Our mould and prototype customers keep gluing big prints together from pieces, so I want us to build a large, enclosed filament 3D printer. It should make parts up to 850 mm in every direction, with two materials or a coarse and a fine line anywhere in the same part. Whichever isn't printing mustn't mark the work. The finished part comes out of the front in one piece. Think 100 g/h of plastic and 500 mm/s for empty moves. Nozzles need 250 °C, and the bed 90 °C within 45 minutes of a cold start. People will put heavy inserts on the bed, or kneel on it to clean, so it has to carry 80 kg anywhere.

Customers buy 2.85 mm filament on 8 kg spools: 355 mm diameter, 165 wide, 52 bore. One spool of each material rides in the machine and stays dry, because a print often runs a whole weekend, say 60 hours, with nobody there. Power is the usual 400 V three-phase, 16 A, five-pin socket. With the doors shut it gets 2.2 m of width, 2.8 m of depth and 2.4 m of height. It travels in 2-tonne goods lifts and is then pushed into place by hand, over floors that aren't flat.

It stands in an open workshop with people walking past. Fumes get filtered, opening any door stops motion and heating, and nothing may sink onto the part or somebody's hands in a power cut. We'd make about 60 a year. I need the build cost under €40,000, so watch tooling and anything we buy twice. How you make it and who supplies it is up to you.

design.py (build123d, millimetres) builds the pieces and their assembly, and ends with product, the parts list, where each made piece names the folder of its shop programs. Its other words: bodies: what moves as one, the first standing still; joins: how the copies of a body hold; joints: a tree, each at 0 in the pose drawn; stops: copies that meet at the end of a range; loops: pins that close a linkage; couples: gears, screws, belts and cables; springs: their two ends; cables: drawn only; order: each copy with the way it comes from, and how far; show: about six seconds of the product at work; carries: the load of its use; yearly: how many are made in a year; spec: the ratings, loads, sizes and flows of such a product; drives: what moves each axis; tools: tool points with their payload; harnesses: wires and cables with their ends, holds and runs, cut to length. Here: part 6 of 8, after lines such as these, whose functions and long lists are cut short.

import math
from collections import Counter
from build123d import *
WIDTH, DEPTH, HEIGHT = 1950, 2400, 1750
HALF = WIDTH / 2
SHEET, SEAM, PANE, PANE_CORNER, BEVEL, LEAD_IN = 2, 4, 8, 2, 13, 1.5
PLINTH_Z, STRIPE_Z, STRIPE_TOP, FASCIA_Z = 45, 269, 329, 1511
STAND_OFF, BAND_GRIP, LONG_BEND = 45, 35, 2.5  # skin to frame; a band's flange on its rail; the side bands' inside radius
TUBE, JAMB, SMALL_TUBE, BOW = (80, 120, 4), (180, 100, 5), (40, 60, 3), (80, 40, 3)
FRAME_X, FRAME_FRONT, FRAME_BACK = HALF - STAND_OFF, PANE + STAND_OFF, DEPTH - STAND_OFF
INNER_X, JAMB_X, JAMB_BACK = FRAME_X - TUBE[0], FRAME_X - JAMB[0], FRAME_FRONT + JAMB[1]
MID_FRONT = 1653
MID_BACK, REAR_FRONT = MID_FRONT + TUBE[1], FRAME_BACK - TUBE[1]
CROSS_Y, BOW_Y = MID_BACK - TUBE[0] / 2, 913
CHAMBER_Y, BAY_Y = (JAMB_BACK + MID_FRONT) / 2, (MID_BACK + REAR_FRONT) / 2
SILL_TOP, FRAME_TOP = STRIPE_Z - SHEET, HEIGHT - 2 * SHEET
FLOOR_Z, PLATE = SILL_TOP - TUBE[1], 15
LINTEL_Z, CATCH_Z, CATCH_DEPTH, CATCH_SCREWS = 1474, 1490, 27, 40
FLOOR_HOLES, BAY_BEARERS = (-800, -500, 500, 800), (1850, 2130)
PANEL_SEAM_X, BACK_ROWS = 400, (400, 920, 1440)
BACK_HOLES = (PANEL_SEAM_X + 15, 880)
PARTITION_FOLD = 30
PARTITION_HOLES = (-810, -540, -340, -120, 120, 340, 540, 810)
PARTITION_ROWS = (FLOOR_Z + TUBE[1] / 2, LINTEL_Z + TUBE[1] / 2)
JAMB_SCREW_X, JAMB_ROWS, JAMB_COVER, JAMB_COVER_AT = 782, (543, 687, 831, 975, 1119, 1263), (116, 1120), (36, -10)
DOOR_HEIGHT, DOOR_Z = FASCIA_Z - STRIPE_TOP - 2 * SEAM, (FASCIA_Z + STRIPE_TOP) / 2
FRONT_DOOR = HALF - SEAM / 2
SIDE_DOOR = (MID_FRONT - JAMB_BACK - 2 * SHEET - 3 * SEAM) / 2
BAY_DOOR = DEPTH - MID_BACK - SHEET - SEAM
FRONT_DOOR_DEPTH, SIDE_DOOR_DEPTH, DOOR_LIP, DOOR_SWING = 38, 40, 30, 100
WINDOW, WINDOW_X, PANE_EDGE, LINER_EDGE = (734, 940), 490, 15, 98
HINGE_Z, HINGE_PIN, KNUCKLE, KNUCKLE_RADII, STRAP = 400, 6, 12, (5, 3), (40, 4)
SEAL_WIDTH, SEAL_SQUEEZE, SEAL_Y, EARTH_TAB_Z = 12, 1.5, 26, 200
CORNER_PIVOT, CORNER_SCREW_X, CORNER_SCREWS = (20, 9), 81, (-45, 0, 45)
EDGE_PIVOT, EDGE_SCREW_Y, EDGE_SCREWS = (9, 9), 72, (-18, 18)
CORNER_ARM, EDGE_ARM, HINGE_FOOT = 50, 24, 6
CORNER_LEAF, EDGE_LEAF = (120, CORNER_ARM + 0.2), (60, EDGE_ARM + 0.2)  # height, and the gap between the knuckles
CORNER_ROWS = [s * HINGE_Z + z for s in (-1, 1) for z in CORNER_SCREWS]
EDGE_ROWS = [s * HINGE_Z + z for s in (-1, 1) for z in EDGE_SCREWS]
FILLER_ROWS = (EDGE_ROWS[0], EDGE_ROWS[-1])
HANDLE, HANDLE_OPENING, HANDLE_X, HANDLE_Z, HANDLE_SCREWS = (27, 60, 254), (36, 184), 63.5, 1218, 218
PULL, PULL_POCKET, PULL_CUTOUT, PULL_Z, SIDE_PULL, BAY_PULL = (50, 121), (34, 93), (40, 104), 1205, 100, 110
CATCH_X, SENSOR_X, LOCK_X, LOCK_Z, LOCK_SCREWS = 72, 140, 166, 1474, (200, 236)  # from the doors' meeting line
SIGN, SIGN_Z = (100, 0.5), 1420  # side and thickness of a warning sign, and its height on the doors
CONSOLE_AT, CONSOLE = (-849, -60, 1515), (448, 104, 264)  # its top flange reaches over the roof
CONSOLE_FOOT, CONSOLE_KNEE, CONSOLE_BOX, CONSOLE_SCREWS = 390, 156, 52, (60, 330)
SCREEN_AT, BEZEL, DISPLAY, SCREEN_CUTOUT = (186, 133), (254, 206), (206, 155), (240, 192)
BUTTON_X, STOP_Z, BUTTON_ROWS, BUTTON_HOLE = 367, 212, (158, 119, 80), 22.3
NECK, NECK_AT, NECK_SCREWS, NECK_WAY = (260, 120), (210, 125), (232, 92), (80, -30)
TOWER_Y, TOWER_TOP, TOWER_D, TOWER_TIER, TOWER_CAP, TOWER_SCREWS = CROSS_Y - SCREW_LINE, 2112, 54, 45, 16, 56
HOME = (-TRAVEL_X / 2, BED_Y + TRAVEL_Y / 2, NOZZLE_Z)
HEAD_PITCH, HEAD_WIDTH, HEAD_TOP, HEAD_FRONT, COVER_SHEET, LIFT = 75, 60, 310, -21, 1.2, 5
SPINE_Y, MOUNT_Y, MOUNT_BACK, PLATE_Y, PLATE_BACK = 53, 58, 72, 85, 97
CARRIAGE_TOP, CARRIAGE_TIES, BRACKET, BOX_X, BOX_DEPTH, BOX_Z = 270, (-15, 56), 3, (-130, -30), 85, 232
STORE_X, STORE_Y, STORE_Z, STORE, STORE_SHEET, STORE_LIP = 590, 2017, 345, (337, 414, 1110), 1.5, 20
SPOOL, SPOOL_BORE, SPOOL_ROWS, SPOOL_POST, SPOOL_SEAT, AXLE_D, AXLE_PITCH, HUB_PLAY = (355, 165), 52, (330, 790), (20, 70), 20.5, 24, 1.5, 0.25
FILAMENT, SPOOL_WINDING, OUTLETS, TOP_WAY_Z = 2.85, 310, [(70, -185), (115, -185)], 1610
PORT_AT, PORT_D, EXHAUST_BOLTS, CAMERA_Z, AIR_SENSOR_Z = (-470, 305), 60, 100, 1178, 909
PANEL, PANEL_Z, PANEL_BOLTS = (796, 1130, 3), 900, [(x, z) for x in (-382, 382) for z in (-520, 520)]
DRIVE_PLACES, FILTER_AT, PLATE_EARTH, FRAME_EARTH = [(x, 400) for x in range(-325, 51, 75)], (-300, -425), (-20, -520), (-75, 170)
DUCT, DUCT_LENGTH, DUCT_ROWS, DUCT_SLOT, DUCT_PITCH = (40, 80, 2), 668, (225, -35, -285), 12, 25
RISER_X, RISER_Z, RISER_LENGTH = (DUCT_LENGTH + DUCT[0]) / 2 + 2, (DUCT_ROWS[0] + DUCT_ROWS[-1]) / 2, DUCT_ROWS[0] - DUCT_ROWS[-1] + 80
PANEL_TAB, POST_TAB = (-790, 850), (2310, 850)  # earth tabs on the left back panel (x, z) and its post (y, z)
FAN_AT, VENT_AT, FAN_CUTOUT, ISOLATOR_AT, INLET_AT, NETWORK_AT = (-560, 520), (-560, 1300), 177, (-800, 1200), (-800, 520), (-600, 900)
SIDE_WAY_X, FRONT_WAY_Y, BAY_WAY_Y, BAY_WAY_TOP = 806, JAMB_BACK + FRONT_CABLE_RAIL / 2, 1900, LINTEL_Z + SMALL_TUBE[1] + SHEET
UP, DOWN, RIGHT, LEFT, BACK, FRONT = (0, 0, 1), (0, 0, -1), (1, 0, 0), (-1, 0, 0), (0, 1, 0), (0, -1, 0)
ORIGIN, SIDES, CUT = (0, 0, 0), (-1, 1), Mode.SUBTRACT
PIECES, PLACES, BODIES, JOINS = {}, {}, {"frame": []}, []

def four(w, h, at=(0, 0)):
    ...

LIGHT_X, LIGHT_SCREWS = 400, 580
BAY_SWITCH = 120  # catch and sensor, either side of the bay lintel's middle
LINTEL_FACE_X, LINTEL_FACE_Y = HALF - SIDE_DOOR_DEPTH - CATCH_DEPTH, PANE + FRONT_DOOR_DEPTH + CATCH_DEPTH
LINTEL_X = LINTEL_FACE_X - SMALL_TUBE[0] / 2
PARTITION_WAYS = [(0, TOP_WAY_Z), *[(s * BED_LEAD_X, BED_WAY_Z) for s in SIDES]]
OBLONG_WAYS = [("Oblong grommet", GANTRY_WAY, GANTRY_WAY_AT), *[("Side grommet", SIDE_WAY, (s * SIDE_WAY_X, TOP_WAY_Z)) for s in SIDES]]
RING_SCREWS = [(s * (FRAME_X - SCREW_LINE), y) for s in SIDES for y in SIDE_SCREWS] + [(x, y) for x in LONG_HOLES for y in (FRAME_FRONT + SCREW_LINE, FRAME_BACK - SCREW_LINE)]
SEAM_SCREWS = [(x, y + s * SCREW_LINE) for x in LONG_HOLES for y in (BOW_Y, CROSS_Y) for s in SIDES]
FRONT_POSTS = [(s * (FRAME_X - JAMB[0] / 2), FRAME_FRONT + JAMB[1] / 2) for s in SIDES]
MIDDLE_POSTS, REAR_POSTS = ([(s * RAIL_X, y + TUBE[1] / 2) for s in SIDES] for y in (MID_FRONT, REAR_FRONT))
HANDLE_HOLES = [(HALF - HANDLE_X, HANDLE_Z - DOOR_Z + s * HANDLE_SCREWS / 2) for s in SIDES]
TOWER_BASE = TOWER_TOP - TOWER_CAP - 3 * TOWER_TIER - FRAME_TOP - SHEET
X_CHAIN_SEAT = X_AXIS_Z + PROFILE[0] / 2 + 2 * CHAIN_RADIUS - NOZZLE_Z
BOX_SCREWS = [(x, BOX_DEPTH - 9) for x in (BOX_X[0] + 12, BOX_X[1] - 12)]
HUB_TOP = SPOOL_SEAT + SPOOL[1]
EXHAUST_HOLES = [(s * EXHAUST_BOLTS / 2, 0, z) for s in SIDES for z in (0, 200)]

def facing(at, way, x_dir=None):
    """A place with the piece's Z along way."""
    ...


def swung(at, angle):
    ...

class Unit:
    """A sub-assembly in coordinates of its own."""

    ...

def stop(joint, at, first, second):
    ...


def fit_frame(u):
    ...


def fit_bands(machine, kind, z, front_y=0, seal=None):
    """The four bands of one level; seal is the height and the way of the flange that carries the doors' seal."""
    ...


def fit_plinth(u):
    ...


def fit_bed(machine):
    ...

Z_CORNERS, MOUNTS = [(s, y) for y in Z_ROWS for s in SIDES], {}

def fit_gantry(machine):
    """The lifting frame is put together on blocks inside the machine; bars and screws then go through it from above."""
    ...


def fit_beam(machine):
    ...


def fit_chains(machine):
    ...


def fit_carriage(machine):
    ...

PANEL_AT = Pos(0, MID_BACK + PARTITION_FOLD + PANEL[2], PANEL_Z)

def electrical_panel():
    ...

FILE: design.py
def fit_bay(machine):
    u = machine.within(Pos(0, MID_BACK))
    for piece, x0, x1 in (("Middle partition", -PANEL_SEAM_X, PANEL_SEAM_X), ("Left partition", -INNER_X, -PANEL_SEAM_X), ("Right partition", PANEL_SEAM_X, INNER_X)):
        sheet = Unit(piece.lower(), u.at)
        wall = sheet.put(piece, ORIGIN, BACK)
        for grommet, _, (x, z) in OBLONG_WAYS:
            if x0 < x < x1:
                sheet.put(grommet, facing((x, 0, z), BACK), FRONT, snap=wall)
        if x0 < 0 < x1:
            sheet.put("Grommet", [facing((x, 0, z), BACK) for x, z in PARTITION_WAYS], FRONT, snap=wall)
            sheet.standard("Clinch nut", "M6", [(x, PARTITION_FOLD - SHEET, PANEL_Z + z) for x, z in PANEL_BOLTS], FRONT, 5, press=wall)
        u.take(sheet, BACK, 40)
    u.screws("Button", 6, 10, [(x, SHEET, z) for x in PARTITION_HOLES for z in PARTITION_ROWS] + [(FRAME_EARTH[0], 0, FRAME_EARTH[1])], BACK, 60)
    u.put("Camera", (0, 0, CAMERA_Z), FRONT)
    u.screws("Button", 4, 8, [(s * 18, SHEET, CAMERA_Z) for s in SIDES], BACK)
    u.put("Air sensor", facing((0, 0, AIR_SENSOR_Z), FRONT), FRONT)
    u.put("Sensor nut", facing((0, SHEET, AIR_SENSOR_Z), BACK), BACK)
    u.put("Exhaust filter", (PORT_AT[0], SHEET, PORT_AT[1]), BACK)
    u.screws("Button", 6, 10, [(PORT_AT[0] + x, 0, PORT_AT[1] + z) for x, _, z in EXHAUST_HOLES], FRONT, 30, then=[(0, 0, 500)])
    machine.put("Chamber light", [swung((s * LIGHT_X, BOW_Y, FRAME_TOP - BOW[1]), 90 - 90 * s) for s in SIDES], DOWN, 300)
    machine.screws("Button", 4, 8, [(i * LIGHT_X + j * LIGHT_SCREWS / 2, BOW_Y, FRAME_TOP - BOW[1] - 3) for i in SIDES for j in SIDES], DOWN, 300)

    u.take(electrical_panel(), BACK)
    u.screws("Button", 6, 10, [(x, PARTITION_FOLD + PANEL[2], PANEL_Z + z) for x, z in PANEL_BOLTS], BACK)

    box = Unit("filament store", Pos(STORE_X, STORE_Y, STORE_Z))
    stand = box.put("Store stand", (0, 0, FLOOR_Z + SHEET - STORE_Z), UP)
    floor = box.put("Store floor", ORIGIN, UP, weld=stand)
    shell = box.put("Store shell", ORIGIN, UP, weld=floor)
    post = box.put("Spool post", (STORE_SHEET, 0, 0), RIGHT, weld=shell + floor)
    box.put("Store top", facing((0, 0, STORE[2]), DOWN), UP, weld=shell + post)
    box.put("Store gasket", (STORE[0], 0, STORE[2] / 2), RIGHT, glue=shell)
    box.put("Run-out sensor", [(*at, STORE[2]) for at in OUTLETS], UP)
    box.put("Sensor nut", [facing((*at, STORE[2] - STORE_SHEET), DOWN) for at in OUTLETS], DOWN)
    machine.take(box, LEFT, 100)
    machine.screws("Button", 6, 12, [(x, y, FLOOR_Z + 2 * SHEET) for x in FLOOR_HOLES[2:] for y in BAY_BEARERS], UP, 20, then=[(-1340, 0, 0)])
    machine.within(box.at).put("Drying cartridge", [(180, s * 110, STORE_SHEET) for s in SIDES], UP, rests=floor)
    for k, z in enumerate(SPOOL_ROWS, 1):
        peg = machine.within(box.at * facing((STORE_SHEET + SPOOL_POST[0], 0, z), RIGHT))
        axle = peg.put("Spool axle", ORIGIN, UP, 400)
        peg.put("Spool hub", ORIGIN, UP, 400, f"spool {k}")
        peg.put("Spool", (0, 0, SPOOL_SEAT), UP, 400, f"spool {k}")
        peg.put("Spool collar", (0, 0, HUB_TOP + HUB_PLAY), UP, 200, clamp=axle)
        peg.joint(f"spool {k}", "hinge", "frame", f"spool {k}", (0, 0, SPOOL_SEAT + SPOOL[1] / 2), UP)
    machine.put("Bay cable rail", (0, BAY_WAY_Y, BAY_WAY_TOP), UP, 30)
    machine.screws("Button", 6, 10, [(s * LINTEL_X, BAY_WAY_Y, BAY_WAY_TOP) for s in SIDES], UP)


def fit_fillers(u):
    for s in SIDES:
        u.put("Middle filler", Pos(s * HALF, MID_FRONT + TUBE[1] / 2, DOOR_Z) * Rot(0, 90 - 90 * s, 0), (s, 0, 0), 100)
        x = s * (HALF - EDGE_SCREW_Y)
        u.screws("Button", 6, 10, [(x, MID_BACK + SHEET, DOOR_Z + z) for z in FILLER_ROWS], BACK)
        u.screws("Button", 6, 10, [(x, MID_FRONT - SHEET, DOOR_Z)], FRONT)


def fit_roof(u):
    for piece, y, lining in (("Front roof", FRAME_FRONT, JAMB_BACK - BOW[0] / 2), ("Middle roof", BOW_Y, CROSS_Y)):
        roof = Unit(piece.lower())
        sheet = roof.put(piece, (0, y, FRAME_TOP), UP)
        roof.put("Roof lining", (0, (lining + BOW_Y) / 2, FRAME_TOP), DOWN, glue=sheet)
        u.take(roof, UP)
    u.put("Rear roof", (0, CROSS_Y, FRAME_TOP), UP)
    u.screws("Button", 6, 10, [(*at, FRAME_TOP + SHEET) for at in SEAM_SCREWS], UP)
    fascia = fit_bands(u, "fascia", FASCIA_Z, PANE, (0, DOWN))
    u.screws("Button", 6, 12, [(*at, HEIGHT) for at in RING_SCREWS], UP)
    u.put("Roof plug", [(*at, FRAME_TOP + SHEET) for at in FRONT_POSTS + REAR_POSTS], UP)
    u.put("Fascia pane", (0, 0, FASCIA_Z), FRONT, glue=fascia)


def fit_back(u):
    back = u.within(Pos(0, FRAME_BACK))
    back.put("Right back panel", ORIGIN, BACK, 60)
    panel = Unit("left back panel", back.at)
    wing = panel.put("Left back panel", ORIGIN, BACK)
    MOUNTS["panel earth"] += panel.put("Earth tab", swung((PANEL_TAB[0], 0, PANEL_TAB[1]), 180), FRONT, weld=wing)
    back.take(panel, BACK, 60)
    for piece, (x, z) in (("Filter fan", FAN_AT), ("Outlet filter", VENT_AT)):
        back.put(piece, swung((x, SHEET, z), 180), BACK, 100, snap=wing)
    place = lambda at: facing((at[0], SHEET, at[1]), BACK)
    back.put("Network socket", place(NETWORK_AT), BACK, clamp=wing)
    handle = back.put("Main switch", place(ISOLATOR_AT), BACK, 70, clamp=wing)
    back.put("Main switch knob", place(ISOLATOR_AT), BACK, body="main switch", along_with=True)
    back.put("Main switch block", place(ISOLATOR_AT), FRONT, 100, clamp=handle)
    back.joint("main switch", "hinge", "frame", "main switch", (ISOLATOR_AT[0], SHEET, ISOLATOR_AT[1]), BACK, range=[0, 90])
    back.put("Power inlet", place(INLET_AT), BACK)
    back.screws("Button", 4, 10, [(x, SHEET + 6, z) for x, z in four(60, 60, INLET_AT)], BACK)
    back.screws("Button", 6, 10, [(s * x, SHEET, z) for s in SIDES for x in BACK_HOLES for z in BACK_ROWS], BACK)


def cover_carriage(machine):
    u = machine.within(Pos(*HOME) * Pos(0, PLATE_BACK), "carriage")
    cover = Unit("board cover", u.at, "carriage")
    sheet = cover.put("Board cover", ORIGIN, BACK)
    cover.standard("Clinch nut", "M4", [(x, y, X_CHAIN_SEAT - BRACKET - COVER_SHEET) for x, y in BOX_SCREWS], DOWN, press=sheet)
    u.take(cover, BACK, 80, [(0, 0, 400)])
    u.screws("Button", 4, 8, [(x, y, X_CHAIN_SEAT) for x, y in BOX_SCREWS], UP, 200, locked=True)


def close_bay(machine):
    panel, back = machine.within(PANEL_AT), machine.within(Pos(0, FRAME_BACK))
    for k, z in enumerate(DUCT_ROWS, 1):
        panel.put("Duct lid", (0, 0, z), BACK, snap=[f"Wiring duct-{k}"])
    for k, s in enumerate(SIDES, 1):
        panel.put("Upright duct lid", Pos(s * RISER_X, 0, RISER_Z) * Rot(0, 90, 0), BACK, then=[(-50 * s, 100, 0)], snap=[f"Upright duct-{k}"])
    back.put("Back cover", ORIGIN, BACK, 60)
    back.screws("Button", 6, 10, [(s * (2 * PANEL_SEAM_X - BACK_HOLES[0]), SHEET, z) for s in SIDES for z in BACK_ROWS], BACK)


CATCHES, BONDS = {}, []


def fit_switches(machine):
    def mount(u, piece, places):
        names = u.put(piece, [(x, 0, CATCH_Z) for x in places], FRONT, 80)
        u.screws("Button", 4, 10, [(x + s * CATCH_SCREWS / 2, -6, CATCH_Z) for x in places for s in SIDES], FRONT)
        return names

    front = machine.within(Pos(0, LINTEL_FACE_Y))
    CATCHES["front"] = mount(front, "Magnetic catch", (-CATCH_X, CATCH_X))
    mount(front, "Door sensor", (-SENSOR_X,))
    front.put("Guard lock", (LOCK_X, 0, LOCK_Z), FRONT, 80)
    front.screws("Button", 4, 10, [(x, -6, CATCH_Z) for x in LOCK_SCREWS], FRONT)
    for s in SIDES:
        side, bay = (machine.within(swung((s * LINTEL_FACE_X, y, 0), 90 * s)) for y in (CHAMBER_Y, BAY_Y))
        CATCHES["side", s], CATCHES["bay", s] = mount(side, "Magnetic catch", (-s * CATCH_X, s * CATCH_X)), mount(bay, "Magnetic catch", (-s * BAY_SWITCH,))
        mount(side, "Door sensor", (-SENSOR_X, SENSOR_X))
        mount(bay, "Door sensor", (s * BAY_SWITCH,))


def fit_door(machine, name, kind, edge, across, inward, catch, jamb=None):
    """Hangs a front, side or bay door; up is the way that is up in the door's own coordinates."""
    up = round(Vector(across).cross(Vector(inward)).Z)
    at = facing((*edge, DOOR_Z), (0, 0, up), across)
    post, door, upright = machine.within(at), Unit(name, at, name), Rot(90 - 90 * up, 0, 0)
    hinge, pivot, depth = ("Edge", EDGE_PIVOT, SIDE_DOOR_DEPTH) if kind == "side" else ("Corner", CORNER_PIVOT, FRONT_DOOR_DEPTH if kind == "front" else SIDE_DOOR_DEPTH)
    rows = [(0, 0, s * HINGE_Z) for s in SIDES]
    arms = post.put(f"{hinge} hinge arm", rows, FRONT, 100)
    if kind == "side":
        post.screws("Button", 6, 16, [(HINGE_FOOT - SEAM, EDGE_SCREW_Y, z) for z in EDGE_ROWS], RIGHT)
        post.put("Edge seal", facing((-SEAM, SEAL_Y, 0), RIGHT, UP), FRONT, glue=jamb)
    else:
        post.screws("Button", 8, 12, [(CORNER_SCREW_X, STAND_OFF - HINGE_FOOT, z) for z in CORNER_ROWS], FRONT)
    piece = {"front": ("Front door right", "Front door left"), "side": ("Side door B", "Side door A"), "bay": ("Store door", "Service door")}[kind][up > 0]
    skin = door.put(piece, ORIGIN, BACK)
    door.put(f"{hinge} hinge leaf", rows, BACK, weld=skin)
    tab = door.put("Earth tab", (45, SHEET, EARTH_TAB_Z + CORNER_ROWS[2]), BACK, weld=skin)
    BONDS.append((name, kind, at, tab[0]))
    target = ("Sensor target", {"front": HALF - SENSOR_X, "side": SIDE_DOOR + SEAM / 2 - SENSOR_X, "bay": DEPTH - BAY_Y - BAY_SWITCH}[kind], CATCH_Z, 6)
    if kind == "front":
        liner = door.put("Front door liner", ORIGIN, BACK, weld=skin)
        pane = door.put("Door window", Pos(0, -PANE / 2) * upright, FRONT, glue=skin)
        door.put("Hot surface sign", Pos(HALF - HANDLE_X, -PANE - SIGN[1] / 2, up * (SIGN_Z - DOOR_Z)) * upright, FRONT, glue=pane)
        door.put("Bow handle", (HALF - HANDLE_X, -PANE, up * (HANDLE_Z - DOOR_Z)), FRONT)
        door.screws("Button", 8, 20, [(x, SHEET, up * z) for x, z in HANDLE_HOLES], BACK, 60)
        door.put("Hole plug", [facing((x, depth, s * z), BACK) for x, z in HANDLE_HOLES for s in SIDES], BACK, snap=liner)
        target = target if up > 0 else ("Lock armature", HALF - LOCK_X, LOCK_Z, 3.5)
    else:
        liner = door.put("Bay door liner", ORIGIN, BACK, weld=skin) if kind == "bay" else skin
        door.put("Flush pull", (SIDE_DOOR - SIDE_PULL if kind == "side" else BAY_DOOR - BAY_PULL, 0, up * (PULL_Z - DOOR_Z)), FRONT, snap=skin)
        if kind == "side":
            door.put("Door lining", Pos(0, SHEET + 12.5) * upright, BACK, glue=skin)
            door.put("Hot surface sign", Pos(SIDE_DOOR - SIDE_PULL, -SIGN[1] / 2, up * (SIGN_Z - DOOR_Z)) * upright, FRONT, glue=skin)
    if kind != "bay" and up > 0:
        door.put("Edge seal", facing((FRONT_DOOR if kind == "front" else SIDE_DOOR, SEAL_Y, 0), RIGHT, UP), RIGHT, glue=skin)
    piece, x, z, seat = target
    door.put(piece, swung((x, depth, up * (z - DOOR_Z)), 180), BACK)
    door.screws("Button", 4, 10, [(x + s * CATCH_SCREWS / 2, depth + seat, up * (z - DOOR_Z)) for s in SIDES], BACK)
    post.take(door, FRONT)
    pin, onward = (EDGE_LEAF[0], [(20, 0, 0), (0, 75, 0), (400, 0, 0)]) if kind == "side" else (CORNER_LEAF[0], [(0, 16, 0), (-60, 0, 0)])
    for s, arm in zip(SIDES, arms):  # each pin is driven in from the door's middle
        post.standard("Dowel", f"{HINGE_PIN}x{pin}", [(*pivot, s * (HINGE_Z + pin / 2))], (0, 0, -s), pin + 2, then=onward, press=[arm])
    post.joint(name, "hinge", "frame", name, (*pivot, 0), DOWN, range=[0, DOOR_SWING])
    stop(name, 0, liner, [catch])  # the catch's magnet also holds the door there
    stop(name, DOOR_SWING, skin, arms)


def fit_bay_doors(machine):
    for s, name in zip(SIDES, ("service door", "store door")):
        fit_door(machine, name, "bay", (s * HALF, DEPTH), FRONT, (-s, 0, 0), CATCHES["bay", s][0])


def fit_doors(machine):
    for s, hand in zip(SIDES, ("left", "right")):
        cover = machine.put("Jamb cover", swung((s * JAMB_SCREW_X, FRAME_FRONT - SHEET / 2, DOOR_Z), 90 - 90 * s), FRONT, 100)
        machine.screws("Button", 6, 10, [(s * JAMB_SCREW_X, FRAME_FRONT - SHEET, z) for z in JAMB_ROWS], FRONT)
        machine.put("Jamb seal", facing((s * (HALF - LINER_EDGE - 12), FRAME_FRONT - SHEET, DOOR_Z + JAMB_COVER_AT[1]), FRONT, UP), FRONT, glue=cover)
        fit_door(machine, f"{hand} front door", "front", (s * HALF, PANE), (-s, 0, 0), BACK, CATCHES["front"][s > 0])
        machine.put("Front filler", Pos(s * HALF, 0, DOOR_Z) * Rot(0, 90 - 90 * s, 0), (s, 0, 0), 100)
        machine.screws("Button", 6, 10, [(s * (HALF - EDGE_SCREW_Y), JAMB_BACK + SHEET, DOOR_Z)], BACK)
    for k, (s, hand) in enumerate(zip(SIDES, ("left", "right")), 1):
        fit_door(machine, f"{hand} side door 1", "side", (s * HALF, JAMB_BACK + SHEET + SEAM), BACK, (-s, 0, 0), CATCHES["side", s][0], [f"Front filler-{k}"])
        fit_door(machine, f"{hand} side door 2", "side", (s * HALF, MID_FRONT - SHEET - SEAM), FRONT, (-s, 0, 0), CATCHES["side", s][1], [f"Middle filler-{k}"])


def fit_console(machine):
    u, h = machine.within(Pos(*CONSOLE_AT)), CONSOLE[2]
    u.put("Console neck", (NECK_AT[0], CONSOLE_BOX, NECK_AT[1]), FRONT)
    case = Unit("console box", u.at)
    box = case.put("Console box", ORIGIN, FRONT)
    for z, way in ((2 * SHEET, UP), (h - 2 * SHEET, DOWN)):
        case.standard("Clinch nut", "M4", [(x, 32, z) for x in CONSOLE_SCREWS], way, press=box)
    u.take(case, FRONT)
    u.screws("Cap", 6, 25, [(x, CONSOLE_BOX - SHEET, z) for x, z in four(*NECK_SCREWS, NECK_AT)], FRONT)
    front = Unit("console front", u.at)
    face = front.put("Console face", ORIGIN, FRONT)
    panel = front.put("Touch panel", (SCREEN_AT[0], 0, SCREEN_AT[1]), FRONT, snap=face)
    front.put("Display", (SCREEN_AT[0], 0, SCREEN_AT[1]), FRONT, along_with=True, glue=panel)
    stop_at, *buttons = [facing((BUTTON_X, 0, z), FRONT) for z in (STOP_Z, *BUTTON_ROWS)]
    front.put("Emergency stop", stop_at, FRONT, clamp=face)
    front.put("Emergency stop knob", stop_at, FRONT, body="stop button", along_with=True)
    front.joint("stop button", "slide", "frame", "stop button", (BUTTON_X, -8, STOP_Z), BACK, range=[0, 4])
    front.put("Reset button", buttons[0], FRONT, clamp=face)
    front.put("Push button", buttons[1:], FRONT, clamp=face)
    u.take(front, FRONT, 110)
    for z, way in ((0, DOWN), (h, UP)):
        u.screws("Button", 4, 8, [(x, 32, z) for x in CONSOLE_SCREWS], way)

    tower = machine.within(Pos(0, TOWER_Y, FRAME_TOP + SHEET))
    tower.put("Tower conduit", facing(ORIGIN, DOWN), UP, 140, glue=["Roof rail-1"])
    tower.put("Tower foot", ORIGIN, UP)
    tower.put("Tower base", (0, 0, TOWER_BASE), UP, along_with=True)
    for k, piece in enumerate(("Green lamp", "Amber lamp", "Red lamp", "Tower cap")):
        tower.put(piece, (0, 0, TOWER_BASE + k * TOWER_TIER), UP, along_with=True)
    tower.screws("Button", 6, 12, [(s * TOWER_SCREWS / 2, 0, 4) for s in SIDES], UP)


printer = Unit("printer")
for fit in (fit_frame, fit_bed, fit_plinth, fit_gantry, fit_beam, fit_carriage, fit_chains, fit_fillers, fit_bay, cover_carriage, fit_switches, fit_bay_doors, fit_back, fit_doors, fit_roof, fit_console, close_bay):
    fit(printer)


# ======== Wiring, mostly: an end is named by its device's tag and its port

TAGS = {"X0": "Power inlet-1", "Q0": "Main switch block-1", "Z1": "Mains filter-1", "X1": "Terminal row-1", "X2": "Network socket-1", "Q3": "Control breaker-1", "G1": "Power supply-1",
        "F1": "Fuse module-1", "A1": "CNC control-1", "A2": "IO station-1", "A3": "Safety relay-1", "A4": "Heater station-1", "A5": "Touch panel-1", "S1": "Emergency stop-1",
        "S2": "Reset button-1", "S3": "Push button-1", "S4": "Push button-2", "B8": "Guard lock-1", "B9": "Run-out sensor-1", "B10": "Run-out sensor-2", "B11": "Air sensor-1",
        "B12": "Camera-1", "P3": "Tower base-1", "M7": "Filter fan-1", "M8": "Exhaust filter-1", "M5": "Gear motor-1", "M6": "Gear motor-2", "A6": "Carriage board-1", "B13": "Bed probe-1"}
TAGS |= {f"{tag}{k}": f"{piece}-{k}" for k in (1, 2) for tag, piece in (("A1", "Head board"), ("E1", "Heater cartridge"), ("B2", "Hot end sensor"), ("M1", "Feed motor"), ("M2", "Lift actuator"),
                                                                        ("M3", "Heat sink fan"), ("M4", "Part blower"), ("H", "Tube fitting"))}
TAGS |= {f"{letter}{k + 1}": f"{piece}-{k + 1}" for letter, piece in (("Q", "Circuit breaker"), ("K", "Contactor"), ("V", "Solid-state relay"), ("T", "Servo drive"),
                                                                    ("M", "Z motor"), ("E", "Bed heater"), ("B", "Door sensor"), ("P", "Chamber light")) for k in range(len(PLACES[piece]))}
PHASES, EARTH = {"L1": "brown", "L2": "black", "L3": "grey"}, "green-yellow"
CORE_COLOURS = ("white", "brown", "green", "yellow", "grey", "pink", "blue", "red")
MAINS_AMPS, MAT_AMPS, DRIVE_AMPS, MOTOR_AMPS, HEAD_AMPS = 11, 6.1, 1.5, 2.8, 5.3
FREE_LENGTHS = {  # of the spans that bend, from each end or hold to the next, in the order of the runs
    "Mains": [215, 180, 315, 405, 410, 345],
    "Panel power": [105, 345, 66, 299, 25, 82, 75, 82, 25, 81, 25, 81, 25, 81, 79, 25, 81, 25, 79, 75, 79, 100, 71, 50, 71, 117, 82, 287, 82, 25, 59, 50, 82, 75, 79, 50,
        79, 75, 79, 100, 71, 50, 71, 117, 86, 75, 86, 75, 86, 75, 86, 75, 86, 156],
    "Panel control": [82, 154, 300, 66, 50, 66, 66, 50, 66, 443, 69, 86, 157, 75, 86, 25, 81, 25, 76, 25, 86, 75, 86, 75, 86, 75, 76, 50, 111, 75, 111, 75, 111],
    "Field bus 1": [335],
    "Field bus 2": [155],
    "Field bus 3": [155],
    "Field bus 4": [155],
    "Field bus 5": [155],
    "Field bus 6": [155],
    "Field bus 7": [155],
    "Bed power": [200, 200, 200, 180, 440, 110],
    "Bed sensors": [205, 200, 200, 445, 957],
    "Camera": [342],
    "Air sensor": [297],
    "Left Z motors": [300, 250, 160, 235, 185, 230, 145, 240, 160, 240],
    "Right Z motors": [300, 250, 160, 255, 185, 210, 145, 255, 160, 215],
    "Signals": [115, 245, 455, 455, 245, 260, 345, 245, 245, 245, 245, 390, 240, 205, 390, 240, 250, 230, 130, 115, 185, 130, 100, 95, 155, 500, 185, 155, 430, 260,
        280, 285, 310, 340, 380, 275],
    "Tower": [700],
    "Bond of back panel": [160],
    "Bond of service door": [200],
    "Bond of store door": [200],
    "Bond of left front door": [200],
    "Bond of right front door": [200],
    "Bond of left side door 1": [240],
    "Bond of left side door 2": [240],
    "Bond of right side door 1": [240],
    "Bond of right side door 2": [240],
    "Gantry": [230, 195, 150, 115, 130, 98, 280, 95, 445, 280, 160, 320, 365, 315, 200, 220, 200, 375, 420, 270, 175, 155, 150, 110, 170, 130, 135, 120, 137, 119,
        146, 126],
    "Lifts": [70, 65, 24, 90, 45],
    "Probe": [105, 165],
    "Left hot end": [120, 38, 80, 45, 65],
    "Left sink fan": [180],
    "Left blower": [220],
    "Left feed motor": [36],
    "Left head lead": [115],
    "Right hot end": [120, 38, 80, 45, 65],
    "Right sink fan": [180],
    "Right blower": [210],
    "Right feed motor": [36],
    "Right head lead": [175],
}

def spot(at):
    return [round(v, 1) + 0.0 for v in at]


def screw_at(at):
    """The screw whose head bears there."""
    return min((round((place.position - Vector(at)).length, 3), f"{piece}-{k}") for piece in PLACES if " screw M" in piece for k, place in enumerate(PLACES[piece], 1))[1]
